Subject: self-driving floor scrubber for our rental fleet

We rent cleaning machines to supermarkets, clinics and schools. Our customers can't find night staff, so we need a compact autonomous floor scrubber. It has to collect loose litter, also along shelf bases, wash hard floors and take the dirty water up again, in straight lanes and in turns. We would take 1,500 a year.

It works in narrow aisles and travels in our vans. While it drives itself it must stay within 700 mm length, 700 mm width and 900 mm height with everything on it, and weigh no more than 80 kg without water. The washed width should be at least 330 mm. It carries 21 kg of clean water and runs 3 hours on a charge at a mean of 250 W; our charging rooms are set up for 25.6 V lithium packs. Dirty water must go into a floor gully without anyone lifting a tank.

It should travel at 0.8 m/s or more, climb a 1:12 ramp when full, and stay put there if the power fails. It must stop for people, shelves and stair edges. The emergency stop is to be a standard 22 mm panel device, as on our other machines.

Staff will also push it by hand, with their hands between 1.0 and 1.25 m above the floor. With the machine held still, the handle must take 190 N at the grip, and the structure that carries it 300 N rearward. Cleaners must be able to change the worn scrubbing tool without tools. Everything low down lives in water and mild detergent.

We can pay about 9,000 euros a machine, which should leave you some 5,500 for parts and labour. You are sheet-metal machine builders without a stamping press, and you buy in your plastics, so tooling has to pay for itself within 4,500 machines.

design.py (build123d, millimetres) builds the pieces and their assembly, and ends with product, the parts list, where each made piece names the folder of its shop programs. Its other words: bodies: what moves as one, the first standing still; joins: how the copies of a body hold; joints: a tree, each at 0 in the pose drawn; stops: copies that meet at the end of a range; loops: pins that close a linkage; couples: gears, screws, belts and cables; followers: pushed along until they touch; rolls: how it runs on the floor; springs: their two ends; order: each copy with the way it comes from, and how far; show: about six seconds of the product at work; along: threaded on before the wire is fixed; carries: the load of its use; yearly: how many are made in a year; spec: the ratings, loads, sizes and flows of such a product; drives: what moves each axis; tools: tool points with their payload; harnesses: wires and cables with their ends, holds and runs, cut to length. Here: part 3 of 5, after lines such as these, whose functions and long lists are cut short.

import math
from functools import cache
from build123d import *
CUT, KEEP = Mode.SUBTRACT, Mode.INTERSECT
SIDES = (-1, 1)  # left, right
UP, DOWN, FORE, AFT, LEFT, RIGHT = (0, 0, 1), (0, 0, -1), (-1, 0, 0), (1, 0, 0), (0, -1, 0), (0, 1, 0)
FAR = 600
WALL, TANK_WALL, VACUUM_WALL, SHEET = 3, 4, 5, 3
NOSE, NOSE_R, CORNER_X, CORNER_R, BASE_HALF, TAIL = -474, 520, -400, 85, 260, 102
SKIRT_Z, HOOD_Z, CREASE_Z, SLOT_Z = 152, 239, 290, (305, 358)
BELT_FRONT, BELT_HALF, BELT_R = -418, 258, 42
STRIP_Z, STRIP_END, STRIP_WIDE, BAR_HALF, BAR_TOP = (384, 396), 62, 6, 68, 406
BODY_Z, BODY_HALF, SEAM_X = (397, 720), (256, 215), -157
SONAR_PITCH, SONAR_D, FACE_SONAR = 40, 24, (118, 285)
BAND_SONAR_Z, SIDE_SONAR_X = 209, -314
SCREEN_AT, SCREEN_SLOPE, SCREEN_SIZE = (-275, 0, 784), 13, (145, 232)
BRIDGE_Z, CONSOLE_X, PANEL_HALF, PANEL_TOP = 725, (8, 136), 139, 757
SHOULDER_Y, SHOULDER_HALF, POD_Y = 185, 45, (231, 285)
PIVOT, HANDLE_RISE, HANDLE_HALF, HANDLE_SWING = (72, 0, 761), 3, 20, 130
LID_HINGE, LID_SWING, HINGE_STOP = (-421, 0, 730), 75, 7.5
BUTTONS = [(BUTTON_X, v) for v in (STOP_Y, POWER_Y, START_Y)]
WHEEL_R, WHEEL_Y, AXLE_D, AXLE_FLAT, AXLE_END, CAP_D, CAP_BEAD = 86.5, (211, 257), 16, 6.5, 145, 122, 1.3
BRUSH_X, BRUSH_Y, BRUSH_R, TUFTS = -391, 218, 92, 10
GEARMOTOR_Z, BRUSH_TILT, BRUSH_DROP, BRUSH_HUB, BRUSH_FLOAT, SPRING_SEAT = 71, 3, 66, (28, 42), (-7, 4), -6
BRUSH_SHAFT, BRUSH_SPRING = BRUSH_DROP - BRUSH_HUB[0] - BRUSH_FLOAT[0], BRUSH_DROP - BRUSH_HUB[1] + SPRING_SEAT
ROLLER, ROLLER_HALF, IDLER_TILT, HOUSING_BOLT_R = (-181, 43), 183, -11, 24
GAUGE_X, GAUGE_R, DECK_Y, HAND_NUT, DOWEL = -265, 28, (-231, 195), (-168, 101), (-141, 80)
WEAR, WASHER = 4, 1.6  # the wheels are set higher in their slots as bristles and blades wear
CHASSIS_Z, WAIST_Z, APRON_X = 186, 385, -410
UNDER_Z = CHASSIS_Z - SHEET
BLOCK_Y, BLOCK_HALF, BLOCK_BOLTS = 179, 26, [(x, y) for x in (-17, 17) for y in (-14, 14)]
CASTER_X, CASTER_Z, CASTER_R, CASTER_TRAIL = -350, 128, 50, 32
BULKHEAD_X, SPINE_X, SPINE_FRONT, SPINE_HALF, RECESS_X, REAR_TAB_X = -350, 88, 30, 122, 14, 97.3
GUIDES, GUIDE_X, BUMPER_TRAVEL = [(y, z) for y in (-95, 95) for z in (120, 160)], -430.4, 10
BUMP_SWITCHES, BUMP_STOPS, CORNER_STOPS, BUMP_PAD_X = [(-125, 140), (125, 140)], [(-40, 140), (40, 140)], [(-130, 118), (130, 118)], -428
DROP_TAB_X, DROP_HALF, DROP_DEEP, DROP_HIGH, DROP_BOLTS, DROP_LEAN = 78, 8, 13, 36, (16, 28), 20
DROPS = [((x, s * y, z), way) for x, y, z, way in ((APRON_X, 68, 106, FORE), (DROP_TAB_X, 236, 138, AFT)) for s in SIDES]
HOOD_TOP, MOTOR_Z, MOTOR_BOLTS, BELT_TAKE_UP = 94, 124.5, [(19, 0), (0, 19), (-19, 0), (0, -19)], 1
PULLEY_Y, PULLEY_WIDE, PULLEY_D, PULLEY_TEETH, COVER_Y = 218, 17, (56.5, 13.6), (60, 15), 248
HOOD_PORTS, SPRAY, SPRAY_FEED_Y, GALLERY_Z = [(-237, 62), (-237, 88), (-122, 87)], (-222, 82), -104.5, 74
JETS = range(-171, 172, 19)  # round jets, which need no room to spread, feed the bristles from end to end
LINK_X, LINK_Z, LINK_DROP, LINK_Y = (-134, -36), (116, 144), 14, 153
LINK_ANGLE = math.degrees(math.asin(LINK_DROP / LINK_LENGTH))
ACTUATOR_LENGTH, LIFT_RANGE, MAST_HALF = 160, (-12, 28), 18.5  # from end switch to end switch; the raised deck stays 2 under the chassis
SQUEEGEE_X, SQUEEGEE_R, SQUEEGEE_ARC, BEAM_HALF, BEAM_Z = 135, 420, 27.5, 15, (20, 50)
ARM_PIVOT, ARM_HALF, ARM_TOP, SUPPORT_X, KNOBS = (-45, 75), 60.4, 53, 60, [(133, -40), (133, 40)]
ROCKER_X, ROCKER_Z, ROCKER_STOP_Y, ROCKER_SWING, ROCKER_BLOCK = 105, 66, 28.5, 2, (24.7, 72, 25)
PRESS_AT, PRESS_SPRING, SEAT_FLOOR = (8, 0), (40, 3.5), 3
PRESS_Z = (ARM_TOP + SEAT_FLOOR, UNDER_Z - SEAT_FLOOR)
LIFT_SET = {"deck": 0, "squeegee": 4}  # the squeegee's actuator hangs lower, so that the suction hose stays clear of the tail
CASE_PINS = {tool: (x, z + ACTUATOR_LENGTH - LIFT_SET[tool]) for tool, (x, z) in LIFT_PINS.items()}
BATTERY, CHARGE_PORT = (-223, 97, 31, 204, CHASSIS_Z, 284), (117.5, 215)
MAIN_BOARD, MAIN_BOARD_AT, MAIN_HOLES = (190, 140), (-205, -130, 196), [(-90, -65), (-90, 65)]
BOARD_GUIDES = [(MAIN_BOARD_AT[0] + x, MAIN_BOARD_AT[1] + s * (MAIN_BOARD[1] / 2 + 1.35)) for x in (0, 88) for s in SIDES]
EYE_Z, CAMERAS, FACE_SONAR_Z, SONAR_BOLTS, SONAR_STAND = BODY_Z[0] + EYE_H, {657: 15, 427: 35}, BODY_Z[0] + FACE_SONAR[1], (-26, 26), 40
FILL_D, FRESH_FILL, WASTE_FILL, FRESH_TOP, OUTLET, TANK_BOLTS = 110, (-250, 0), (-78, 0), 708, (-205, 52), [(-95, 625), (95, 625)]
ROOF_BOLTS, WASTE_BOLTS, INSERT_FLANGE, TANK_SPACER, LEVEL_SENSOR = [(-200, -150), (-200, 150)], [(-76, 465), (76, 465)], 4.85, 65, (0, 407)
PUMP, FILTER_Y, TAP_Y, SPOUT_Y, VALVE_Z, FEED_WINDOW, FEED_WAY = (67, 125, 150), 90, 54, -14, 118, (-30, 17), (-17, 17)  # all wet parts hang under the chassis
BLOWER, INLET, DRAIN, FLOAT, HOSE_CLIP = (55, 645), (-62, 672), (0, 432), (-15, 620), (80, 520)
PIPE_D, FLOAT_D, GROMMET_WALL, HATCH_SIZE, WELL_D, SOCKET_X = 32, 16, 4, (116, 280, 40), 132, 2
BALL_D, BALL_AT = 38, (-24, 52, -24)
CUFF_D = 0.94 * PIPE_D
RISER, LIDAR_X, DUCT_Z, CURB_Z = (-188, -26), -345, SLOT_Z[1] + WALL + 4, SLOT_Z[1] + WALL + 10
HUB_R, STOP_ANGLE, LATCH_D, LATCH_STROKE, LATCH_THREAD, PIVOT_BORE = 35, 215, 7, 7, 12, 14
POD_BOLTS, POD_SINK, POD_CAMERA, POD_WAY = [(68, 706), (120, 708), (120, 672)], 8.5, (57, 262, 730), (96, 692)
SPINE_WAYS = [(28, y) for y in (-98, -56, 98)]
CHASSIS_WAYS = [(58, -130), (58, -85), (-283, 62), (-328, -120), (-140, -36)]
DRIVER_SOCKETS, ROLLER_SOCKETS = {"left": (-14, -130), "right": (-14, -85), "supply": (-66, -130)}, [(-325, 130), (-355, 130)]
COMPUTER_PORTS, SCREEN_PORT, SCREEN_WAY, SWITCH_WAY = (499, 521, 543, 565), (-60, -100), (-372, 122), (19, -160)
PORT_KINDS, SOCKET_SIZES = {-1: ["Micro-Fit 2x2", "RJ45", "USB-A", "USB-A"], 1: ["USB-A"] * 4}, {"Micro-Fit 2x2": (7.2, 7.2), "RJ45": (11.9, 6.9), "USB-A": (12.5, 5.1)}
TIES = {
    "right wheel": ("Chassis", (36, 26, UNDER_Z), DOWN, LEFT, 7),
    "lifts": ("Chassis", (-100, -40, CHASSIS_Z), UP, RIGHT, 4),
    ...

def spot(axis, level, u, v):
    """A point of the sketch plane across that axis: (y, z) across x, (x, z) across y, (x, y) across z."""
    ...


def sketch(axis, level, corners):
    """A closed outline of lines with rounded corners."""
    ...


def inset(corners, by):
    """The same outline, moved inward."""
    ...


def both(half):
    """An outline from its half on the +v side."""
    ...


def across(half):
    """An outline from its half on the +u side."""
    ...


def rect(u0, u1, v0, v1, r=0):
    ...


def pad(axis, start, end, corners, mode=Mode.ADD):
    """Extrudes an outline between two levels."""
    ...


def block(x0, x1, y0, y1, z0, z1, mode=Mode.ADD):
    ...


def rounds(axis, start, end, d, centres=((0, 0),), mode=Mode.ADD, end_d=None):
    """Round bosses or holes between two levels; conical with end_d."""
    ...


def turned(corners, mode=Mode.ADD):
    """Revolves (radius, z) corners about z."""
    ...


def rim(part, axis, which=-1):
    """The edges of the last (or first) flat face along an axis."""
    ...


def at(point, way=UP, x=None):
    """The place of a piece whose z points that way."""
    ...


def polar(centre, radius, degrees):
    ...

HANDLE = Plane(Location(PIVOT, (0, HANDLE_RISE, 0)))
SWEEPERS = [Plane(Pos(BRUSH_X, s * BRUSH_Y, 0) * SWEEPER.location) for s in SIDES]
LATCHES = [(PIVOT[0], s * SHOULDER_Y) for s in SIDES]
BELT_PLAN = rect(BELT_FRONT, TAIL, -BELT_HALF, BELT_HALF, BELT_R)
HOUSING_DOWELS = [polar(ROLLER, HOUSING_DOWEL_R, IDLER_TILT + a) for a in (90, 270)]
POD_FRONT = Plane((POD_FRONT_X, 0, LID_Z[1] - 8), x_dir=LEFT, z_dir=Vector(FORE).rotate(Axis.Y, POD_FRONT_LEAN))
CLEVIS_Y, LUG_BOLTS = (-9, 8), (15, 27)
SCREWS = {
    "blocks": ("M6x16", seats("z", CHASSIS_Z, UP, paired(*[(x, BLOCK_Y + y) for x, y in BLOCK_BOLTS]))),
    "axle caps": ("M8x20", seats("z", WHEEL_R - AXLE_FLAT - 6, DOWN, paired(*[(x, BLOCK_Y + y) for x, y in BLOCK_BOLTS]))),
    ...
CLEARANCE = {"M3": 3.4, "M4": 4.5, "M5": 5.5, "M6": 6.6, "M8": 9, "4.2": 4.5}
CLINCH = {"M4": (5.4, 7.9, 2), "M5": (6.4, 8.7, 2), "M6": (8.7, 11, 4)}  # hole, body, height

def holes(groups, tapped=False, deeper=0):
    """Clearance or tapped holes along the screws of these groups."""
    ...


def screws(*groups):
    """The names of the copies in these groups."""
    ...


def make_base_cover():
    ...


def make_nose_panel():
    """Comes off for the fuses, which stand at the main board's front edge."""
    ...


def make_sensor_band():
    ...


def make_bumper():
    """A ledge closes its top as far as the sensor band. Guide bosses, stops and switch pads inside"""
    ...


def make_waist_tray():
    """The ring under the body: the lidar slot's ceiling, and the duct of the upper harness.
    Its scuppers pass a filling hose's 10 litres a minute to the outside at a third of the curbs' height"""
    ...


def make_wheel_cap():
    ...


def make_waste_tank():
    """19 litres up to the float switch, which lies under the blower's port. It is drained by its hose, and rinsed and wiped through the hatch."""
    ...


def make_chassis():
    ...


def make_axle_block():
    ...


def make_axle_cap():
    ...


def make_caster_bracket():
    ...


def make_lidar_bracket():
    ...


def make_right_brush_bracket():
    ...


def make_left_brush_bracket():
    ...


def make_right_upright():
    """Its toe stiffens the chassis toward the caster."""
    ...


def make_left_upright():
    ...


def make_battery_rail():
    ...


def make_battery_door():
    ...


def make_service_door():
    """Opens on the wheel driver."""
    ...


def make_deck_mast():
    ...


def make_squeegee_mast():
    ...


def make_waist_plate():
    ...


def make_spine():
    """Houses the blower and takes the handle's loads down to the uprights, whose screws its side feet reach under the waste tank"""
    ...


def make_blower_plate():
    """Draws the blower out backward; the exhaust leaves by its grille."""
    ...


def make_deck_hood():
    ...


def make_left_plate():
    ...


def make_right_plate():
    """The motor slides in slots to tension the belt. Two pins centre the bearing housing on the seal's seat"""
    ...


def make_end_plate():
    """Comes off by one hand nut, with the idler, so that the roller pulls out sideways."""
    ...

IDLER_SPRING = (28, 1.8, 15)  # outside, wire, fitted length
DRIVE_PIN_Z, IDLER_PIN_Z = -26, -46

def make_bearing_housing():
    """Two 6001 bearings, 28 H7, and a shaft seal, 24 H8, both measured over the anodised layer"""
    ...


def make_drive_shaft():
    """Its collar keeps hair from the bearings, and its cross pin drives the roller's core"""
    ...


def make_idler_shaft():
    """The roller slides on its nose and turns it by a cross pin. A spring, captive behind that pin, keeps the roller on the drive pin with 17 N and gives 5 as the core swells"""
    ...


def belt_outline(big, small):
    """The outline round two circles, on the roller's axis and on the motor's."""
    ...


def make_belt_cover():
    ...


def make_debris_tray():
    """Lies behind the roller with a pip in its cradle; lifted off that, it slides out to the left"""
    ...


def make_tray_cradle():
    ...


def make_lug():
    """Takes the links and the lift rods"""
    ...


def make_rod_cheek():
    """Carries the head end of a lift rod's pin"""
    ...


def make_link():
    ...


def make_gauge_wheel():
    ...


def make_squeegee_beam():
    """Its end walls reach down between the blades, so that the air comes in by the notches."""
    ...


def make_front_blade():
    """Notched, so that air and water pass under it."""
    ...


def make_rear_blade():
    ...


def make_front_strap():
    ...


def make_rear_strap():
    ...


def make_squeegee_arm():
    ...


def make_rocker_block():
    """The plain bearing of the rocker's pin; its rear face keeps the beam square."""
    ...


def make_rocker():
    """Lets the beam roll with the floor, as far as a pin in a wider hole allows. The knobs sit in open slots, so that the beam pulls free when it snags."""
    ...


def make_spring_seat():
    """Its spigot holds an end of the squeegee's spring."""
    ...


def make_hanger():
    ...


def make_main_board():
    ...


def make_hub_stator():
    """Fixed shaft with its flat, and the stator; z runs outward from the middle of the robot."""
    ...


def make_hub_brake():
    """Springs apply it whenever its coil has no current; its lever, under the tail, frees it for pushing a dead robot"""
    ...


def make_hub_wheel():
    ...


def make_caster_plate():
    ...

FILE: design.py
def make_caster_fork():
    top, axle = CASTER_Z - 12.1, (CASTER_X + CASTER_TRAIL, CASTER_R)
    with BuildPart() as p:
        rounds("z", top - 7.8, top, 60, [(CASTER_X, 0)])
        rounds("z", top - 8, top, 14.1, [(CASTER_X, 0)], CUT)
        for s in SIDES:
            pad("y", s * 17, s * 20, [(CASTER_X - 21, top - 2), (CASTER_X + 21, top - 2), (axle[0] + 16, axle[1] - 12, 10), (axle[0] - 8, axle[1] - 12, 8)])
        rounds("y", -22, 22, 10, [axle])
    return p.part


def make_caster_wheel():
    with BuildPart() as p:
        turned([(5.05, -16.8), (12, -16.8), (14, -10), (36, -10), (38, -15), (CASTER_R, -15, 7), (CASTER_R, 15, 7), (38, 15), (36, 10), (14, 10), (12, 16.8), (5.05, 16.8)])
    return p.part


def make_gearmotor():
    with BuildPart() as p:
        turned([(4.05, -2.5), (8, -2.5), (8, 0), (18, 0), (18, 30), (17, 30), (17, 72, 2), (0, 72), (0, 14.1), (6.1, 14.1), (6.1, 9.9), (4.05, 9.9)])
        rounds("z", 0, 7, 3, [(0, -14), (0, 14)], CUT)
    return p.part


def make_gearmotor_shaft():
    """The brush slides on its flat; its slinger seats the spring"""
    end = -BRUSH_SHAFT
    with BuildPart() as p:
        turned([(2, end), (3.5, end), (4, end + 0.5), (4, 10), (6, 10), (6, 14), (0, 14), (0, end + 11), (2, end + 11)])
        rounds("z", SPRING_SEAT, SPRING_SEAT + 2, 15)
        block(3.2, 5, -5, 5, end, BRUSH_HUB[1] + BRUSH_FLOAT[1] - BRUSH_DROP, CUT)
    return p.part


def make_side_brush():
    """Its spring presses it on the floor with 4 N and follows its wear."""
    low, top = BRUSH_HUB
    with BuildPart() as p:
        turned([(7, low), (7, 16), (27, 16, 2), (30, 30, 3), (10, 36), (9, top), (4.1, top), (4.1, low)])
        block(3.3, 6, -4, 4, low, top)
        for k in range(TUFTS):
            root, tip = (Vector(*polar((0, 0), r, 360 * k / TUFTS), z) for r, z in ((22, 25), (BRUSH_R, 5.95)))
            add(Solid.make_cone(3.5, 6.5, (tip - root).length, Plane(root, z_dir=tip - root)))
    return p.part


def make_roller():
    with BuildPart() as p:
        turned([(12.15, -ROLLER_HALF), (24, -ROLLER_HALF), (24, 2 - ROLLER_HALF), (ROLLER[1], 2 - ROLLER_HALF), (ROLLER[1], ROLLER_HALF - 2), (24, ROLLER_HALF - 2), (24, ROLLER_HALF), (12.15, ROLLER_HALF)])
        for a in range(15, 360, 30):
            pad("z", -ROLLER_HALF, ROLLER_HALF, [polar((0, 0), r, a + b) for r, b in ((25, -9), (46, -9), (46, 9), (25, 9))], CUT)
        for s in SIDES:
            block(-19, 19, -2.7, 2.7, s * (ROLLER_HALF - 20), s * ROLLER_HALF, CUT)
    return p.part


def ball_track(play):
    return [(8.55 + play, 0), (8.55 + play, 1.8 - play), (12.3 + play, 1.8 - play, 2 + play), (12.3 + play, 6.2 + play, 2 + play), (8.55 + play, 6.2 + play), (8.55 + play, 8)]


def make_inner_ring():
    with BuildPart() as p:
        turned([(6, 0), *ball_track(0), (6, 8)])
    return p.part


def make_outer_ring():
    with BuildPart() as p:
        turned([(14, 0), *ball_track(0.05), (14, 8)])
    return p.part


def make_roller_motor():
    with BuildPart() as p:
        turned([(4.05, 2), (11, 2), (11, 0), (28.5, 0), (28.5, -115, 3), (0, -115), (0, -90.1), (14.5, -90.1), (14.5, -14.9), (4.05, -14.9)])
        rounds("z", 0, -8, 4, MOTOR_BOLTS, CUT)
    return p.part


def make_roller_rotor():
    with BuildPart() as p:
        turned([(0, 40), (4, 40), (4, -15), (14, -15), (14, -90), (0, -90)])
        block(3.5, 5, -4, 4, 6, 40, CUT)
    return p.part


def pulley(which, bore):
    """HTD 3M teeth; z = 0 is the inner face of the rim."""
    r = PULLEY_D[which] / 2
    rounds("z", 0, PULLEY_WIDE, 2 * r)
    gap = extrude(sketch("z", 0, both([(r - 1.2, 0.6), (r + 0.2, 1)])), amount=PULLEY_WIDE, dir=UP, mode=Mode.PRIVATE)
    with PolarLocations(0, PULLEY_TEETH[which]):
        add(gap, mode=CUT)
    rounds("z", -20, 30, bore, mode=CUT)


def make_roller_pulley():
    with BuildPart() as p:
        rounds("z", -4, 0, 16)
        rounds("z", PULLEY_WIDE, PULLEY_WIDE + 8, 24)
        pulley(0, 12)
        rounds("x", 0, 13, 4, [(0, PULLEY_WIDE + 4)], CUT)
    return p.part


def make_motor_pulley():
    with BuildPart() as p:
        rounds("z", -9, 0, 19)
        rounds("z", PULLEY_WIDE, PULLEY_WIDE + 1, 19)
        pulley(1, 8)
        rounds("x", 0, 10, 4, [(0, -5)], CUT)
    return p.part


def make_belt():
    with BuildPart() as p:
        for back, mode in ((1.1, Mode.ADD), (0.05, CUT)):
            pad("y", PULLEY_Y + 1, PULLEY_Y + PULLEY_WIDE - 1, belt_outline(PULLEY_D[0] / 2 + back, PULLEY_D[1] / 2 + back), mode)
    return p.part


PISTON = (-58, -50)


def make_actuator():
    """About its upper eye"""
    with BuildPart() as p:
        pad("z", -40, -12, rect(-16, 46, -17, 17, 12))
        block(-8, 8, -14, 14, -12, 0)
        rounds("y", 0.3 - MAST_HALF, MAST_HALF - 0.3, 18)
        rounds("z", -108, -40, 26)
        rounds("z", -68, -40, 28, [(30, 0)])
        rounds("y", -20, 20, 8.1, mode=CUT)
        rounds("z", -108, -22, 16.1, mode=CUT)
        rounds("z", PISTON[0] + LIFT_RANGE[0], PISTON[1] + LIFT_RANGE[1], 20.2, mode=CUT)
    return p.part


def make_actuator_rod():
    """It only pulls, so that the tool rides on the floor by its weight"""
    with BuildPart() as p:
        rounds("z", *PISTON, 20)
        rounds("z", -141, PISTON[0], 16)
        pad("y", -7.8, 7.8, [(-8, -140), (8, -140), (8, -ACTUATOR_LENGTH - 9, 8), (-8, -ACTUATOR_LENGTH - 9, 8)])
        rounds("y", -8, 8, 8.1, [(0, -ACTUATOR_LENGTH)], CUT)
    return p.part


def make_battery():
    x0, x1, y0, y1, z0, z1 = BATTERY
    with BuildPart() as p:
        pad("x", x0, x1, rect(y0, y1, z0, z1, 6))
        for a, b in ((y0 + 22, y1 - 32), (y1 - 20, y1)):
            block(x0, x1, a, b, z0, z0 + 4, CUT)
        pad("x", x1 - 24, x1, rect(y0 + 36, y1 - 36, z1 - 44, z1 - 16, 8), CUT)
        rounds("x", x1 - 14, x1, 22, [CHARGE_PORT], CUT)
        pad("x", x0, x0 + 10, rect(107.8, 147.2, 211.8, 228.2, 3), CUT)
    return p.part


def make_battery_dock():
    x = BATTERY[0]
    with BuildPart() as p:
        block(x - 43, x, 96, 159, CHASSIS_Z, CHASSIS_Z + 3)
        block(x - 26, x, 96, 159, CHASSIS_Z, 238)
        pad("x", x, x + 9, rect(108, 147, 212, 228, 3))
        holes("dock")
    return p.part


def make_pump():
    x, y, z = PUMP
    with BuildPart() as p:
        pad("z", UNDER_Z - 3, UNDER_Z, rect(x - 66, x + 17, y - 32, y + 20, 2))
        rounds("x", x - 66, x - 17, 38, [(y, z + 10)])
        pad("x", x - 17, x + 17, rect(y - 20, y + 20, z - 18, UNDER_Z - 1, 4))
        rounds("y", y - 20, y - 11, 10, [(x, z)], CUT)
        rounds("z", z - 18, z - 9, 10, [(x, y)], CUT)
        holes("pump")
    return p.part


def make_valve():
    x, y, z = PUMP
    with BuildPart() as p:
        rounds("z", VALVE_Z, z - 10, 10, [(x, y)])
        pad("x", x - 10, x + 10, rect(y - 10, y + 10, VALVE_Z - 10, VALVE_Z + 10, 3))
        rounds("x", x - 16, x, 14, [(y, VALVE_Z)])
        rounds("x", x, x + 24, 18, [(y, VALVE_Z)])
    return p.part


def make_water_filter():
    """Its bowl unscrews for cleaning the mesh"""
    with BuildPart() as p:
        pad("y", -15, 15, rect(-14, 14, -12, 12, 5))
        rounds("y", 15, 23, 10)
        turned([(0, -46), (14, -46, 6), (14, -11), (0, -11)])
        rounds("y", -15, -6, 10, mode=CUT)
        rounds("y", -15, 23, 6, mode=CUT)
        rounds("z", -43, -14, 22, mode=CUT)
        rounds("z", -14, 0, 8, mode=CUT)
    return p.part


def make_tap():
    """The fresh tank is on the common port, between the pump's and the drain spout's: feed at 0, drain at 90, shut at 180 degrees"""
    with BuildPart() as p:
        pad("y", SPOUT_Y - 6, 21, rect(-13, 13, -13, 13, 4))
        rounds("y", 21, 29, 10)
        rounds("x", -20, 0, 14)
        rounds("x", 0, 32, 10, [(SPOUT_Y, 0)])
        rounds("x", -20, 0, 6, mode=CUT)
        rounds("y", SPOUT_Y, 29, 5.5, mode=CUT)
        rounds("x", -4, 32, 6, [(SPOUT_Y, 0)], CUT)
        turned([(0, 8.1), (8.05, 8.1), (8.05, -8.1), (4.05, -8.1), (4.05, -13), (0, -13)], CUT)
    return p.part


def make_tap_plug():
    with BuildPart() as p:
        turned([(0, 8), (8, 8), (8, -8), (4, -8), (4, -14), (0, -14)])
        pad("z", -24, -14, rect(-5, 5, -8, 18, 4))
        rounds("x", -9, 3, 6, mode=CUT)
        rounds("y", 0, 9, 5.5, mode=CUT)
    return p.part


def make_nozzle():
    with BuildPart() as p:
        pad("z", 0, 4, hexagon(7))
        rounds("z", -4, 0, 5)
        rounds("z", -4, 3, 2.5, mode=CUT)
        rounds("z", 3, 4, 0.4, mode=CUT)
    return p.part


def make_level_sensor():
    """Senses the last 1.5 litres through the fresh tank's wall"""
    with BuildPart() as p:
        rounds("z", 0, 9, 17)
        block(-4.1, 4.1, -2.4, 2.4, 4.4, 9, CUT)  # JST PH 3
    return p.part


def make_sheet_grommet(bore, hole):
    """z = 0 is the top of a 3 mm wall"""
    r = hole / 2
    with BuildPart() as p:
        turned([(bore / 2, -5), (r + 1, -5), (r + 2, -3), (r, -3), (r, 0), (r + 3, 0), (r + 3, 2, 1), (bore / 2, 3)])
    return p.part


def make_spray_elbow():
    with BuildPart() as p:
        rounds("z", -5, 0, 5)
        rounds("z", 0, 18, 12)
        rounds("y", 0, 20, 13, [(0, 12)])
        rounds("z", -5, 12, 2.5, mode=CUT)
        rounds("y", -2, 20, 5, [(0, 12)], CUT)
    return p.part


def make_outlet_strainer():
    with BuildPart() as p:
        rounds("x", 0, 16, 13, [(0, -13)])
        turned([(3, -16), (0, -16), (0, -20), (7, -20), (7, -3), (15, -3), (15, 0), (10, 0), (10, 30, 3), (0, 30), (0, 26), (3, 26)])
        rounds("x", -11, 11, 4, [(0, z) for z in (8, 15, 22)], CUT)
        rounds("z", -16, 0, 6, mode=CUT)
        rounds("x", 0, 16, 5.5, [(0, -13)], CUT)
    return p.part


def make_tank_insert():
    with BuildPart() as p:
        turned([(3, 0), (10, 0), (10, -INSERT_FLANGE), (6, -INSERT_FLANGE), (6, -14), (0, -14), (0, -11), (3, -11)])
    return p.part


def make_blower():
    """Draws through its beaded spigot and blows out at the back"""
    r, bead = PIPE_D / 2, SPINE_X - SOCKET_X + 7
    with BuildPart() as p:
        turned([(0, 0), (50, 0, 4), (50, 56, 10), (r, 56), (r, bead - 1), (r + 0.5, bead - 0.5), (r, bead + 1), (r, 98), (13, 98), (13, 44), (44, 44), (44, 24), (0, 24)])
        rounds("z", 0, 24, 50, mode=CUT)
        block(-5, 5, -52, -40.5, 9, 19, CUT)  # Mini-Fit 2x2
        rounds("z", 0, 8, 4, [polar((0, 0), 38, a) for a in (90, 210, 330)], CUT)
    return p.part


def make_grommet(pipe):
    """Drawn free: its pipe squeezes it by 15 %"""
    bore, r = pipe / 2 - 0.7, pipe / 2 + GROMMET_WALL
    with BuildPart() as p:
        turned([(bore, -5), (r - 0.5, -5), (r + 1.5, -3.3), (r + 1.5, -2.8), (r, -2.8), (r, 2.8), (r + 4, 2.8), (r + 4, 5), (bore + 1, 5), (bore, 3)])
    return p.part


def socket_groove(axis, sign):
    """Snaps over the bead of a spigot."""
    rounds(axis, sign * 5.9, sign * 8.2, PIPE_D + 1.2, mode=CUT)


def pipe_bend(start, reach, drop, d, mode):
    """Runs along x from start, and turns down at reach."""
    turn = reach - math.copysign(22, reach)
    rounds("x", start, turn, d, mode=mode)
    revolve(Face(Wire.make_circle(d / 2, Plane.YZ.offset(turn))), Axis((turn, 0, -22), (0, reach, 0)), 90, mode=mode)
    rounds("z", -22, -drop, d, [(reach, 0)], mode)


def make_sump_elbow():
    """Lets the drain siphon the sump dry"""
    with BuildPart() as p:
        for d, mode in ((PIPE_D + 5, Mode.ADD), (PIPE_D, CUT)):
            pipe_bend(0, -40, 38, d, mode)
        socket_groove("x", -1)
    return p.part


def make_float_cage():
    """A gooseneck, sealed on the blower's spigot. The cage hangs under its mouth, so that rising water lifts the ball onto the seat"""
    x, y, z = BALL_AT
    floor = z - BALL_D / 2
    with BuildPart() as p:
        rounds("x", -43, 0, 40)
        rounds("z", 0, 30, 32, [(x, 0)])
        pad("z", 22, 52, rect(x - 17, x + 17, -17, y + 17, 16))
        rounds("z", floor - 2, 24, 48, [(x, y)])
        rounds("x", -40, 0, PIPE_D, mode=CUT)
        socket_groove("x", -1)
        rounds("x", -4.4, -1.6, PIPE_D + 3.2, mode=CUT)
        pad("z", 25, 49, rect(x - 14, x + 14, -14, y + 14, 13), CUT)
        rounds("z", 0, 30, 26, [(x, 0), (x, y)], CUT)
        rounds("z", floor, 21, 44, [(x, y)], CUT)
        for v in (-10, 0, 10):
            block(x - 25, x + 25, y + v - 3, y + v + 3, floor, 16, CUT)
    return p.part


def make_float_ball():
    with BuildPart() as p:
        Sphere(BALL_D / 2)
    return p.part


def make_strainer_basket():
    with BuildPart() as p:
        turned([(PIPE_D / 2, 0), (19, 0), (19, 14), (26, 20), (26, 60, 4), (0, 60), (0, 58), (24, 58), (24, 21), (PIPE_D / 2, 15)])
        socket_groove("z", 1)
        for z in range(26, 54, 6):
            block(-30, 30, -30, -10, z, z + 3, CUT)
    return p.part


def make_elbow():
    """Flanged pipe through the spine into the tank, beaded at that end; its mouth points down"""
    bead = SOCKET_X - SPINE_X - 7
    with BuildPart() as p:
        pad("x", 0, 3, rect(-34, 34, -21, 21, 12))
        for end in SIDES:
            rounds("x", bead + 0.5, bead + end, PIPE_D + 1, end_d=PIPE_D - 0.1)
        for d, mode in ((PIPE_D, Mode.ADD), (26, CUT)):
            pipe_bend(-98, SQUEEGEE_X - SPINE_X, 50, d, mode)
        rounds("x", 0, 3, 4.5, [(-27, 0), (27, 0)], CUT)
    return p.part

def make_drain_hose():
    """Stowed in a U with its capped end above the water; z = 0 is the end of its cuff"""
    span, sag = HOSE_CLIP[0] - DRAIN[0], -38
    with BuildPart() as p:
        rounds("z", 0, -32, 39)
        rounds("z", 240, 270, 39, [(0, span)])
        fillet(rim(p, Axis.Z), 3)
        for d, mode in ((34, Mode.ADD), (28, CUT)):
            rounds("z", 0, sag, d, mode=mode)
            revolve(Face(Wire.make_circle(d / 2, Plane.XY.offset(sag))), Axis((0, span / 2, sag), AFT), 180, mode=mode)
            rounds("z", sag, 258, d, [(0, span)], mode)
        rounds("z", 0, -24, CUFF_D, mode=CUT)
    return p.part


def make_hose_clamp():
    with BuildPart() as p:
        rounds("z", -4.5, 4.5, 39.6)
        rounds("x", -10, 12, 9, [(-23.5, 0)])
        rounds("z", -5, 5, 38.2, mode=CUT)
    return p.part


def make_hose_cuff(bore):
    """z = 0 is the end of the spigot that it is pushed on"""
    with BuildPart() as p:
        turned([(bore / 2, 0), (bore / 2, -16), (bore / 2 + 5.5, -16, 1), (bore / 2 + 5.5, 8, 2), (13, 8), (13, 1)])
    return p.part


def make_tie_mount():
    with BuildPart() as p:
        pad("z", -4, -2.6, rect(-9.5, 9.5, -9.5, 9.5, 1.5))
        block(-5, 5, -2.5, 2.5, -2.6, 0)
        block(-3.5, 3.5, -2.5, 2.5, -2.6, -0.9, CUT)
    return p.part


def make_hose_clip():
    reach = SQUEEGEE_X - SPINE_X
    with BuildPart() as p:
        block(0, 3, -33, 33, -7, 7)
        block(0, reach, -6, 6, -7, 7)
        rounds("z", -7, 7, 39, [(reach, 0)])
        rounds("z", -7, 7, 34, [(reach, 0)], CUT)
        block(reach + 5, reach + 30, -30, 30, -7, 7, CUT)
        rounds("x", 0, 3, 4.5, [(-26, 0), (26, 0)], CUT)
    return p.part


def make_float_switch():
    r = FLOAT_D / 2
    with BuildPart() as p:
        turned([(0, 8), (6, 8), (6, 3), (11, 3), (11, 0), (r, 0), (r, -10.5), (r + 0.8, -10.5), (r - 1, -14), (4, -14), (4, -22), (7, -24), (7, -52), (0, -52)])
        block(-3.1, 3.1, -2.4, 2.4, 3.4, 8, CUT)  # JST PH 2
    return p.part


def make_wheel_driver():
    with BuildPart() as p:
        pad("z", CHASSIS_Z, CHASSIS_Z + 3, rect(-97, 19, -156, -56, 3))
        pad("z", CHASSIS_Z, 217, rect(-83, 5, -156, -56, 3))
        for x, y in DRIVER_SOCKETS.values():
            block(x - 5.2, x + 5.2, y - 14, y + 14, 208, 217, CUT)
        holes("wheel driver")
    return p.part


def make_roller_driver():
    with BuildPart() as p:
        pad("z", CHASSIS_Z, CHASSIS_Z + 3, rect(-370, -310, 89, 203, 3))
        pad("z", CHASSIS_Z, 212, rect(-370, -310, 103, 189, 3))
        for x, y in ROLLER_SOCKETS:
            block(x - 5.2, x + 5.2, y - 10, y + 10, 203, 212, CUT)
        holes("roller driver")
    return p.part


def make_computer():
    x = BULKHEAD_X - SHEET
    with BuildPart() as p:
        pad("x", x, x - 30, rect(-55, 55, EYE_Z - 48, EYE_Z + 48, 4))
        pad("x", x, x - 3, rect(-10, 10, EYE_Z - 62, EYE_Z + 62, 4))
        for y in range(-40, 41, 8):
            block(x - 30, x - 25, y - 2.5, y + 2.5, EYE_Z - 48, EYE_Z + 48, CUT)
        for s in SIDES:
            for z, kind in zip(COMPUTER_PORTS, PORT_KINDS[s]):
                wide, high = SOCKET_SIZES[kind]
                block(x - 13 - high / 2, x - 13 + high / 2, s * 42, s * 55, z - wide / 2, z + wide / 2, CUT)
        holes("computer")
    return p.part


def make_lidar():
    with BuildPart() as p:
        turned([(0, 0), (35, 0), (35, 20, 2), (31, 20), (29, 46, 4), (0, 46)])
        rounds("z", 0, 7, 3, [polar((0, 0), 27, a) for a in (60, 180, 300)], CUT)
    return p.part


def make_depth_camera():
    with BuildPart() as p:
        pad("z", 0, 25, rect(-45, 45, -12.5, 12.5, 12))
        rounds("z", 24, 25, 10, [(u, 0) for u in (-30, -8, 14, 31)], CUT)
        rounds("z", 0, 7, 3, [(-22.5, 0), (22.5, 0)], CUT)
        pad("x", 38.4, 45, rect(-1.7, 1.7, 8, 17, 1.6), CUT)  # USB-C
    return p.part


def make_pod_camera():
    with BuildPart() as p:
        pad("z", -14, 0, rect(-46, 46, -10, 10, 10))
        pad("z", 0, 2, rect(-52, 52, -14, 14, 14))
        pad("z", 0.5, 2, rect(-47, 47, -9.5, 9.5, 9.5), CUT)
        rounds("z", -0.5, 1, 11, [(u, 0) for u in (-28, 0, 28)], CUT)
        block(-3.6, 3.6, -2.2, 2.2, -14, -10, CUT)  # JST GH 4
    return p.part


def make_sonar():
    """Sender and receiver on one body; their faces are z = 0."""
    pair = [(s * SONAR_PITCH / 2, 0) for s in SIDES]
    with BuildPart() as p:
        rounds("z", -8, 0, SONAR_D + 0.7, pair)
        pad("z", -20, -8, rect(-34, 34, -14, 14, 12))
        rounds("z", 0, -3, SONAR_D - 4, pair, CUT, 14)
        block(-4.1, 4.1, -2.4, 2.4, -20, -15.4, CUT)  # JST PH 3
        rounds("z", -20, -14, 3, [(u, 0) for u in SONAR_BOLTS], CUT)
    return p.part


def make_drop_sensor():
    """x = 0 is its mounting face. Its window leans outward, so that it ranges the floor 135 ahead of the caster's or behind a drive wheel's contact"""
    rise = DROP_DEEP * math.tan(math.radians(DROP_LEAN))
    with BuildPart() as p:
        pad("y", -DROP_HALF, DROP_HALF, [(0, 0), (DROP_DEEP, rise, 1), (DROP_DEEP, DROP_HIGH, 2), (0, DROP_HIGH)])
        pad(Plane((DROP_DEEP / 2, 0, rise / 2), x_dir=RIGHT, z_dir=(rise, 0, -DROP_DEEP)), -0.5, 1, rect(-6, 6, -4, 4, 2), CUT)
        rounds("x", 0, DROP_DEEP, CLEARANCE["M3"], [(0, z) for z in DROP_BOLTS], CUT)
    return p.part


def make_light_strip():
    with BuildPart() as p:
        pad("z", *STRIP_Z, inset(BELT_PLAN, 0.5))
        pad("z", *STRIP_Z, inset(BELT_PLAN, 0.5 + STRIP_WIDE), CUT)
        block(STRIP_END, FAR, -FAR, FAR, 0, FAR, CUT)
        pad("x", BELT_FRONT + 0.5, BELT_FRONT + 0.5 + STRIP_WIDE, across([(BAR_HALF, STRIP_Z[1]), (BAR_HALF, BAR_TOP, 3)]))
    return p.part


def make_screen():
    u, v = SCREEN_SIZE[0] / 2, SCREEN_SIZE[1] / 2
    with BuildPart() as p:
        block(-u, u, -v, v, -WALL, -0.4)
        pad("z", -15, -WALL, rect(-u - 11, u + 11, -v - 11, v + 11, 4))
        pad("z", -15, -8.4, rect(SCREEN_PORT[0] - 1.7, SCREEN_PORT[0] + 1.7, SCREEN_PORT[1] - 4.5, SCREEN_PORT[1] + 4.5, 1.6), CUT)  # USB-C
    return p.part


def make_stop_button():
    with BuildPart() as p:
        turned([(0, -42), (10, -42), (10, -14), (11, -14), (11, 13), (14, 13), (16, 30), (21, 32), (21, 42, 4), (0, 43)])
    return p.part


def make_stop_collar():
    with BuildPart() as p:
        turned([(11.15, 0), (39, 0), (39, 2.5, 1), (21, 3.5, 2), (18, 13, 1), (11.15, 13)])
    return p.part


def make_push_button(d):
    with BuildPart() as p:
        turned([(0, -30), (10, -30), (10, -14), (11, -14), (11, 0), (d / 2, 0), (d / 2 - 1, 4), (d / 2 - 4, 4), (d / 2 - 5, 8, 2), (0, 9)])
    return p.part


def make_hinge_base():
    (x, _, z), top = LID_HINGE, BODY_Z[1]
    with BuildPart() as p:
        block(x + HINGE_STOP, -375, -58, 58, top, top + 2.5)
        for s in SIDES:
            pad("y", s * 46, s * 58, [(x + 8, 694), (x + 8, z + 8, 8), (x - 8, z + 8, 8), (x - 8, 704, 8), (x + 1, 694)])
        block(x + 2, x + 8, -46, 46, 694, 706)
        rounds("y", -46, 46, 6, [(x, z)])
        holes("hinge")
    return p.part


def make_hinge_leaf():
    """The heel under its knuckle meets the edge of the base when the lid is open"""
    x, _, z = LID_HINGE
    heel = Plane(LID_HINGE, x_dir=spot("y", 0, *polar((0, 0), 1, -LID_SWING)), z_dir=LEFT)
    with BuildPart() as p:
        rounds("y", -45.9, 45.9, 14, [(x, z)])
        pad(heel, -42, 42, rect(HINGE_STOP - 4, HINGE_STOP, BODY_Z[1] - z, 0))
        block(x, -397, -42, 42, z - 3, z)
        pad(POD_FRONT, -7, -2.98, rect(-42, 42, -4, 58))
        rounds("y", -46, 46, 6, [(x, z)], CUT)
        holes("lid", True)
    return p.part


def make_bump_switch():
    with BuildPart() as p:
        turned([(1.55, 9), (3, 9), (3, 0), (5, 0), (5, -22), (0, -22), (0, -15), (2.3, -15), (2.3, -1), (1.55, -1)])
    return p.part


def make_bump_plunger():
    with BuildPart() as p:
        turned([(0, APRON_X + SHEET - BUMP_PAD_X), (1.5, APRON_X + SHEET - BUMP_PAD_X), (1.5, -2), (2.2, -2), (2.2, -4), (0, -4)])
    return p.part


def make_handle_switch():
    with BuildPart() as p:
        turned([(0, 5), (3, 5), (3, 0), (5, 0), (5, -8), (0, -8)])
        block(-3.1, 3.1, -2.4, 2.4, -8, -3.4, CUT)  # JST PH 2
    return p.part


def make_latch():
    """z = 0 is its nose, level with the top of the bridge"""
    r = LATCH_THREAD / 2
    with BuildPart() as p:
        turned([(3.55, 0), (r - 0.5, 0), (r, 0.5), (r, 21), (2.05, 21), (2.05, 19.1), (4.1, 19.1), (4.1, 17 - LATCH_STROKE), (3.55, 17 - LATCH_STROKE)])
    return p.part


def make_latch_pin():
    """It rides on the tongue's rim until the handle is raised, and then bears 1.5 kN of a 190 N push. Pulled and turned, its knob rests out, so that one hand frees both sides"""
    r, tip, knob = LATCH_D / 2, BRIDGE_Z + HUB_R - PIVOT[2], 21.5 + LATCH_STROKE
    with BuildPart() as p:
        turned([(0, tip), (r - 0.8, tip), (r, tip + 0.8), (r, 17), (4, 17), (4, 19), (2, 19), (2, knob), (9, knob, 1), (9, knob + 3), (7, knob + 5), (9, knob + 8), (9, knob + 11, 2), (0, knob + 11)])
    return p.part


# ---- Standard parts ----

HEADS = {3: (5.7, 1.65, 2), 4: (7.6, 2.2, 2.5), 5: (9.5, 2.75, 3), 6: (10.5, 3.3, 4)}


def hexagon(flats):
    return [polar((0, 0), flats / math.sqrt(3), a) for a in range(0, 360, 60)]


def make_screw(d, length):
    head, high, key = HEADS[d]
    with BuildPart() as p:
        turned([(0, -length), (d / 2 - 0.4, -length), (d / 2, 0.4 - length), (d / 2, 0), (head / 2, 0), (head / 2, high * 0.15), (head * 0.42, high * 0.6), (head * 0.24, high), (0, high)])
        pad("z", high * 0.35, high, hexagon(key), CUT)
    return p.part


def make_cap_screw(d, length, head, high, key, thread=0, tip=0):
    """A socket screw; with thread and tip, a shoulder screw."""
    end = [(0, -length - tip), (thread / 2, -length - tip), (thread / 2, -length)] if thread else [(0, -length)]
    with BuildPart() as p:
        turned([*end, (d / 2, -length), (d / 2, 0), (head / 2, 0), (head / 2, high, 0.6), (0, high)])
        pad("z", high * 0.4, high, hexagon(key), CUT)
    return p.part


def make_tapping_screw():
    with BuildPart() as p:
        turned([(0, -13), (0.4, -13), (2.1, -9.6), (2.1, 0), (4, 0), (4, 2), (2.6, 3.5), (0, 3.5)])
    return p.part


def make_pod_screw():
    with BuildPart() as p:
        turned([(0, -16), (0.4, -16), (2.1, -12.6), (2.1, -2.15), (4.2, -0.05), (4.2, 0), (0, 0)])
        pad("z", -1.8, 0, hexagon(3), CUT)
    return p.part


def make_pin(d, start, end):
    with BuildPart() as p:
        rounds("z", start, end, d)
        chamfer(p.edges().filter_by(GeomType.CIRCLE), 0.45)
    return p.part


def make_ring(bore, d, start, end):
    with BuildPart() as p:
        turned(rect(bore / 2, d / 2, start, end))
    return p.part


def make_coil(outer, wire, length):
    return make_ring(outer - 2 * wire, outer, 0, length)


def make_friction_washer():
    """Its pilot sits in the tongue and is the pivot's bush."""
    with BuildPart() as p:
        turned([(6.03, -4), (PIVOT_BORE / 2 - 0.3, -4), (PIVOT_BORE / 2, -3.5), (PIVOT_BORE / 2, 0), (15, 0), (15, 2), (6.03, 2)])
    return p.part


def make_shaft_seal(shaft, seat):
    """Its lip is drawn free; the bearing lies at z = 3."""
    a, b = shaft / 2, seat / 2
    with BuildPart() as p:
        turned([(a - 0.15, 1.5), (a + 1, 0), (b, 0), (b, 3), (b - 0.8, 3), (b - 0.8, 1), (a + 1.3, 1), (a + 0.5, 2)])
    return p.part


def make_o_ring(bore, cord):
    with BuildPart() as p:
        Torus((bore + cord) / 2, cord / 2)
    return p.part


def make_thumb_screw():
    with BuildPart() as p:
        turned([(0, -6), (1.5, -6), (1.5, 0), (3, 0), (3, 8), (5, 8), (5, 14, 0.6), (0, 14)])
    return p.part


def make_board_guide():
    """The main board's edge slides in its groove."""
    with BuildPart() as p:
        turned([(0, -4), (1.5, -4), (1.5, 0), (3.5, 0), (3.5, 10, 0.4), (1.25, 10), (1.25, 11.8), (3.5, 11.8, 0.4), (3.5, 14), (0, 14)])
    return p.part


def make_tank_spacer():
    with BuildPart() as p:
        pad("z", 0, TANK_SPACER, hexagon(13))
        rounds("z", -9, 0, 6)
        rounds("z", TANK_SPACER - 12, TANK_SPACER, 6, mode=CUT)
    return p.part


def make_disc_spring():
    """As the pivot nut sets it: pressed from 1.95 to 1.5 high, 950 N."""
    with BuildPart() as p:
        turned([(6.1, 0.5), (13, 0), (14, 0), (14, 1), (7.1, 1.5), (6.1, 1.5)])
    return p.part


def make_bush(bore):
    """z = 0 is under its flange."""
    with BuildPart() as p:
        turned([(bore / 2, -4), (4.7, -4), (5, -3.5), (5, 0), (7.5, 0), (7.5, 1.6), (bore / 2, 1.6)])
    return p.part


def make_nut(d, flats, high):
    with BuildPart() as p:
        pad("z", 0, high, hexagon(flats))
        rounds("z", 0, high, d, mode=CUT)
    return p.part


def make_clinch_nut(d):
    shank, body, high = CLINCH[f"M{d}"]
    with BuildPart() as p:
        turned([(d / 2, -0.9), (shank / 2, -0.9), (shank / 2, 0), (body / 2, 0), (body / 2, high), (d / 2, high)])
    return p.part


def make_hand_nut():
    with BuildPart() as p:
        turned([(3, 0), (17, 0, 1), (17, 8, 2), (9, 8), (8, 6), (3, 6)])
    return p.part


def make_star_knob():
    with BuildPart() as p:
        turned([(0, -12), (3, -12), (3, 0), (7, 0), (7, 12), (15, 14), (15, 22, 2), (0, 22)])
        rounds("z", 10, 23, 9, [polar((0, 0), 16, a) for a in range(0, 360, 72)], CUT)
    return p.part


def make_standoff(length):
    with BuildPart() as p:
        pad("z", 0, length, hexagon(5.5))
        rounds("z", -4, 0, 3)
        rounds("z", length - 7, length, 3, mode=CUT)
    return p.part


def make_snap_bush():
    """Guards the cables at a hole; its fingers catch behind the sheet."""
    with BuildPart() as p:
        turned([(14.6, 1.5, 1), (18, 1.5), (18, 0), (15.95, 0), (15.95, -3.1), (16.5, -3.1), (15.7, -5), (14.6, -5, 0.5)])
        for s in SIDES:
            block(-18, 18, s * 3, s * 4, -5, 0, CUT)
            block(s * 3, s * 4, -18, 18, -5, 0, CUT)
    return p.part


# ---- Places ----

def recess_wall(z):
    """The x of the tank's wall in front of the spine."""
    return 16 - (z - 380) / 90


def facing(point, side):
    """A bracket's place: as built on the right, turned about on the left."""
    return Location(point, (0, 0, 90 - 90 * side))


def on_roller(y, way=RIGHT, x=None):
    return at((ROLLER[0], y, ROLLER[1]), way, x)


def on_motor(y):
    return at((ROLLER[0], y, MOTOR_Z), RIGHT)


def under(group, depth, flip=1):
    """Places on the axes of a group's screws, so far under their heads."""
    return [at(seat - way * depth, way * flip) for seat, way in SCREWS[group][1]]


LEFT_FACE, RIGHT_FACE = DECK_Y[0] - SHEET, DECK_Y[1] + SHEET
BOLT_LINE = spot("y", 0, *polar((0, 0), 1, IDLER_TILT))
AXLES = [at((0, 0, WHEEL_R), (0, s, 0), DOWN) for s in SIDES]
BRAKE_LEVER = spot("y", 0, *polar((0, 0), 1, 25))
MOUNT_BEARERS = ("Left upright", "Right upright", "Waist tray", "Cross bar")
MOUNTED_TIES = [name for name, tie in TIES.items() if tie[0] in MOUNT_BEARERS]
CABLE_BUSHES = [*[("Chassis-1", Pos(x, y, CHASSIS_Z)) for x, y in CHASSIS_WAYS], *[("Waist plate-1", Pos(x, y, WAIST_Z)) for x, y in SPINE_WAYS],
                *[("Bridge-1", Pos(x, y, BRIDGE_Z)) for x, y in BUTTONS], *[("Bridge-1", at(spot("y", s * (POD_Y[0] - SHEET), *POD_WAY), (0, -s, 0))) for s in SIDES]]
FLOAT_X, TONGUES = recess_wall(FLOAT[1]) + 5 - VACUUM_WALL / 2, [HANDLE.location * Pos(0, s * SHOULDER_Y, 0) for s in SIDES]
# A shoulder screw in sheet is tapped into it, or clamped in a slot, and locked by a thin nut behind it
LOCKED_PINS = [(screw, place) for group, count, shoulder in (("link pins", 4, 6), ("arm pins", 2, 6 + WASHER), ("rod pins", 2, 20), ("wheel pins", 4, 16 + WASHER), ("case pins", 2, 40), ("rocker pin", 1, 25))
               for screw, place in zip(screws(group)[:count], under(group, shoulder + SHEET, -1))]
BEARINGS = [on_roller(y) for y in (RIGHT_FACE + 8, RIGHT_FACE, LEFT_FACE + 8, LEFT_FACE)]
LINKS = [(s, z) for s in SIDES for z in LINK_Z]
ACTUATORS = [Location((x, 0, z), (0, 0, turn)) for (x, z), turn in zip(CASE_PINS.values(), (0, 180))]
SONARS = [at((-453, 0, BAND_SONAR_Z), FORE), *[at((SIDE_SONAR_X, s * (BASE_HALF + 1), BAND_SONAR_Z), (0, s, 0)) for s in SIDES], *[at((BULKHEAD_X - SHEET - SONAR_STAND - 20, s * FACE_SONAR[0], FACE_SONAR_Z), FORE) for s in SIDES]]
TANK_LEAN = 4 / (FRESH_TOP - WAIST_Z)
LEVEL = Plane((-348 + (LEVEL_SENSOR[1] - WAIST_Z) * TANK_LEAN, *LEVEL_SENSOR), x_dir=RIGHT, z_dir=(-1, 0, TANK_LEAN))
TAP, PLUNGERS = (PUMP[0], TAP_Y, PUMP[2]), [at((x, y, BRIDGE_Z), DOWN) for x, y in LATCHES]


def on_pivots(y, flip=1, x=0, z=0):
    return [at((PIVOT[0] + x, s * y, PIVOT[2] + z), (0, s * flip, 0)) for s in SIDES]


def on_sweepers(z):
    return [plane.offset(z).location for plane in SWEEPERS]


def copies(piece, places):
    return [place * piece for place in places]


if __name__ == "__main__":
    assembly = Compound(children=[
        Location() * make_chassis(),  # Chassis-1
        *copies(make_snap_bush(), [place for _, place in CABLE_BUSHES]),  # Cable bush
        *copies(make_axle_block(), [Pos(0, s * BLOCK_Y, WHEEL_R) for s in SIDES]),  # Axle block
        *copies(make_axle_cap(), [Pos(0, s * BLOCK_Y, WHEEL_R - AXLE_FLAT - 6) for s in SIDES]),  # Axle cap
        *copies(make_hub_stator(), AXLES),  # Hub stator
        *copies(make_hub_brake(), [at((0, 0, WHEEL_R), (0, s, 0), BRAKE_LEVER) for s in SIDES]),  # Hub brake
        *copies(make_hub_wheel(), AXLES),  # Hub wheel
        *copies(make_wheel_cap(), [place * Pos(0, 0, WHEEL_Y[1] - 6) for place in AXLES]),  # Wheel cap
        Location() * make_caster_bracket(),  # Caster bracket-1
        Location() * make_caster_plate(),  # Caster plate-1
        Location() * make_caster_fork(),  # Caster fork-1
        at((CASTER_X + CASTER_TRAIL, 0, CASTER_R), RIGHT) * make_caster_wheel(),  # Caster wheel-1
        Pos(BRUSH_X, -BRUSH_Y, 0) * make_left_brush_bracket(),  # Left brush bracket-1
        Pos(BRUSH_X, BRUSH_Y, 0) * make_right_brush_bracket(),  # Right brush bracket-1
        *copies(make_gearmotor(), on_sweepers(0)),  # Gearmotor
        *copies(make_gearmotor_shaft(), on_sweepers(0)),  # Gearmotor shaft
        *copies(make_side_brush(), on_sweepers(-BRUSH_DROP)),  # Side brush
        *copies(make_ring(8.8, 10, 0, BRUSH_SPRING), on_sweepers(SPRING_SEAT - BRUSH_SPRING)),  # Brush spring
        *copies(make_ring(4.3, 12, 0, 1), under("brushes", 1)),  # Brush washer
        *copies(make_drop_sensor(), [at(foot, UP, way) for foot, way in DROPS]),  # Drop sensor
        Location() * make_bumper(),  # Bumper-1
        *copies(make_ring(6, 7, -8, 0), under("guides", 25)),  # Insert
        *copies(make_ring(11, 13, 0, APRON_X - GUIDE_X), under("guides", 25)),  # Bumper spring
        *copies(make_bump_switch(), [at((APRON_X + SHEET, y, z), FORE) for y, z in BUMP_SWITCHES]),  # Bump switch
        *copies(make_bump_plunger(), [at((APRON_X + SHEET, y, z), FORE) for y, z in BUMP_SWITCHES]),  # Bump plunger
        *copies(make_bush(8.7), under("guides", 1.6)),  # Guide bush
        *copies(make_bush(8.06), under("link pins", 4.2, -1) + under("arm pins", 4.2, -1)),  # Bush
        Location() * make_deck_hood(),  # Deck hood-1
        *copies(make_pin(8, -8, 0), [at((SPRAY[0], y - s, SPRAY[1]), (0, s, 0)) for y, s in zip(DECK_Y, SIDES)]),  # Gallery plug
        Location((SPRAY[0], SPRAY_FEED_Y, HOOD_TOP), (0, 0, -90)) * make_spray_elbow(),  # Spray elbow-1
        *copies(make_nozzle(), [at((SPRAY[0], y, GALLERY_Z), DOWN, RIGHT) for y in JETS]),  # Nozzle
        Location() * make_left_plate(),  # Left plate-1
        Location() * make_right_plate(),  # Right plate-1
        Location() * make_end_plate(),  # End plate-1
        at(spot("y", DECK_Y[0], *HAND_NUT), LEFT) * make_pin(6, 0, 14),  # Stud-1
        at(spot("y", LEFT_FACE - SHEET, *HAND_NUT), LEFT) * make_hand_nut(),  # Hand nut-1
        at(spot("y", DECK_Y[0] + 3, *DOWEL), LEFT) * make_pin(5, 0, 10),  # Dowel-1
        *copies(make_ring(6.4, 25, 0, 2), under("idler housing", 2)),  # Wide washer
        *copies(make_bearing_housing(), [on_roller(y, RIGHT, BOLT_LINE) for y in (RIGHT_FACE, LEFT_FACE)]),  # Bearing housing
        *copies(make_outer_ring(), BEARINGS),  # Outer ring
        *copies(make_inner_ring(), BEARINGS),  # Inner ring
        *copies(make_shaft_seal(16, 24), [on_roller(DECK_Y[1]), on_roller(LEFT_FACE + 19, LEFT)]),  # Shaft seal
        on_roller(LEFT_FACE - SHEET) * make_shaft_seal(12, 19),  # End seal-1
        on_roller(RIGHT_FACE) * make_drive_shaft(),  # Drive shaft-1
        *copies(make_pin(5, 0, 36), [at((ROLLER[0] - 18, y, ROLLER[1]), AFT) for y in (RIGHT_FACE + DRIVE_PIN_Z, LEFT_FACE + 16 - IDLER_PIN_Z)]),  # Drive pin
        on_roller(LEFT_FACE + 16, LEFT) * make_idler_shaft(),  # Idler shaft-1
        on_roller(-ROLLER_HALF, LEFT) * make_coil(*IDLER_SPRING),  # Idler spring-1
        on_roller(0) * make_roller(),  # Roller brush-1
        on_motor(DECK_Y[1]) * make_roller_motor(),  # Roller motor-1
        on_motor(DECK_Y[1]) * make_roller_rotor(),  # Roller rotor-1
        on_roller(PULLEY_Y) * make_roller_pulley(),  # Roller pulley-1
        on_motor(PULLEY_Y) * make_motor_pulley(),  # Motor pulley-1
        *copies(make_pin(4, -6, 0), [at((ROLLER[0] + 12, PULLEY_Y + PULLEY_WIDE + 4, ROLLER[1]), AFT), at((ROLLER[0] + 9.5, PULLEY_Y - 5, MOTOR_Z), AFT)]),  # Set screw
        Location() * make_belt(),  # Belt-1
        Location() * make_belt_cover(),  # Belt cover-1
        Location() * make_tray_cradle(),  # Tray cradle-1
        Location() * make_debris_tray(),  # Debris tray-1
        *copies(make_lug(), [*[facing((LINK_X[0], s * LINK_Y, HOOD_TOP), s) for s in SIDES], Pos(ROLLER[0], CLEVIS_Y[1], HOOD_TOP), Pos(SUPPORT_X, CLEVIS_Y[1], ARM_TOP)]),  # Lug
        *copies(make_rod_cheek(), [facing((ROLLER[0], CLEVIS_Y[0], HOOD_TOP), -1), facing((SUPPORT_X, CLEVIS_Y[0], ARM_TOP), -1)]),  # Rod cheek
        *copies(make_link(), [at((LINK_X[0], s * (LINK_Y - 5.8), z), (0, s, 0), spot("y", 0, *polar((0, 0), 1, LINK_ANGLE))) for s, z in LINKS]),  # Link
        *copies(make_gauge_wheel(), under("wheel pins", 16)),  # Gauge wheel
        *copies(make_ring(6.4, 12, 0, WASHER), under("wheel pins", 16 + WASHER) + under("arm pins", 6 + WASHER)),  # Slot washer
        Pos(ROLLER[0], 0, 0) * make_deck_mast(),  # Deck mast-1
        Pos(SUPPORT_X, 0, 0) * make_squeegee_mast(),  # Squeegee mast-1
        *copies(make_actuator(), ACTUATORS),  # Actuator
        *copies(make_actuator_rod(), [place * Pos(0, 0, drawn) for place, drawn in zip(ACTUATORS, LIFT_SET.values())]),  # Actuator rod
        Location() * make_hanger(),  # Hanger-1
        Location() * make_squeegee_arm(),  # Squeegee arm-1
        *copies(make_spring_seat(), under("lower seat", SEAT_FLOOR) + under("upper seat", SEAT_FLOOR)),  # Spring seat
        Pos(*PRESS_AT, PRESS_Z[0]) * make_coil(*PRESS_SPRING, PRESS_Z[1] - PRESS_Z[0]),  # Squeegee spring-1
        Location() * make_rocker_block(),  # Rocker block-1
        at((ROCKER_X - 7, ROCKER_STOP_Y, ROCKER_Z), AFT) * make_pin(5, 0, 10),  # Dowel-2
        *copies(make_pin(5, 0, 10), [at(spot("y", DECK_Y[1], *place), RIGHT) for place in HOUSING_DOWELS]),  # Dowel
        Location() * make_rocker(),  # Rocker-1
        Location() * make_squeegee_beam(),  # Squeegee beam-1
        Location() * make_front_blade(),  # Front blade-1
        Location() * make_rear_blade(),  # Rear blade-1
        Location() * make_front_strap(),  # Front strap-1
        Location() * make_rear_strap(),  # Rear strap-1
        *copies(make_star_knob(), [Pos(x, y, ARM_TOP) for x, y in KNOBS]),  # Star knob
        Location() * make_battery(),  # Battery-1
        Location() * make_battery_dock(),  # Battery dock-1
        Location() * make_battery_rail(),  # Battery rail-1
        Location() * make_battery_door(),  # Battery door-1
        Location() * make_service_door(),  # Service door-1
        Location() * make_pump(),  # Pump-1
        Location() * make_valve(),  # Valve-1
        Pos(PUMP[0], FILTER_Y, PUMP[2]) * make_water_filter(),  # Water filter-1
        Location(TAP) * make_tap(),  # Tap-1
        Location(TAP) * make_tap_plug(),  # Tap plug-1
        Pos(*FEED_WAY, CHASSIS_Z) * make_sheet_grommet(9, 14),  # Hose grommet-1
        Location() * make_wheel_driver(),  # Wheel driver-1
        Location() * make_roller_driver(),  # Roller driver-1
        Location(MAIN_BOARD_AT) * make_main_board(),  # Main board-1
        *copies(make_standoff(10), under("main board", 11.6)),  # Standoff 10
        *copies(make_board_guide(), [Pos(x, y, CHASSIS_Z) for x, y in BOARD_GUIDES]),  # Board guide
        Location() * make_lidar_bracket(),  # Lidar bracket-1
        Pos(LIDAR_X, 0, SLOT_Z[0] - WALL) * make_lidar(),  # Lidar-1
        Location() * make_left_upright(),  # Left upright-1
        Location() * make_right_upright(),  # Right upright-1
        Location() * make_sensor_band(),  # Sensor band-1
        *copies(make_sonar(), SONARS),  # Sonar
        Location() * make_base_cover(),  # Base cover-1
        Location() * make_nose_panel(),  # Nose panel-1
        Location() * make_waist_tray(),  # Waist tray-1
        *copies(make_tie_mount(), [at(*TIES[name][1:4]) for name in MOUNTED_TIES]),  # Tie mount
        Location() * make_light_strip(),  # Light strip-1

        Location() * make_waist_plate(),  # Waist plate-1
        Location() * make_spine(),  # Spine-1
        Location() * make_blower_plate(),  # Blower plate-1
        at((SPINE_X, *BLOWER), FORE, LEFT) * make_blower(),  # Blower-1
        Location() * make_waste_tank(),  # Waste tank-1
        *copies(make_grommet(PIPE_D), [at((recess_wall(z) - VACUUM_WALL / 2, y, z), AFT) for y, z in (BLOWER, INLET, DRAIN)]),  # Port grommet
        at((FLOAT_X - 5, *FLOAT), AFT) * make_grommet(FLOAT_D),  # Float grommet-1
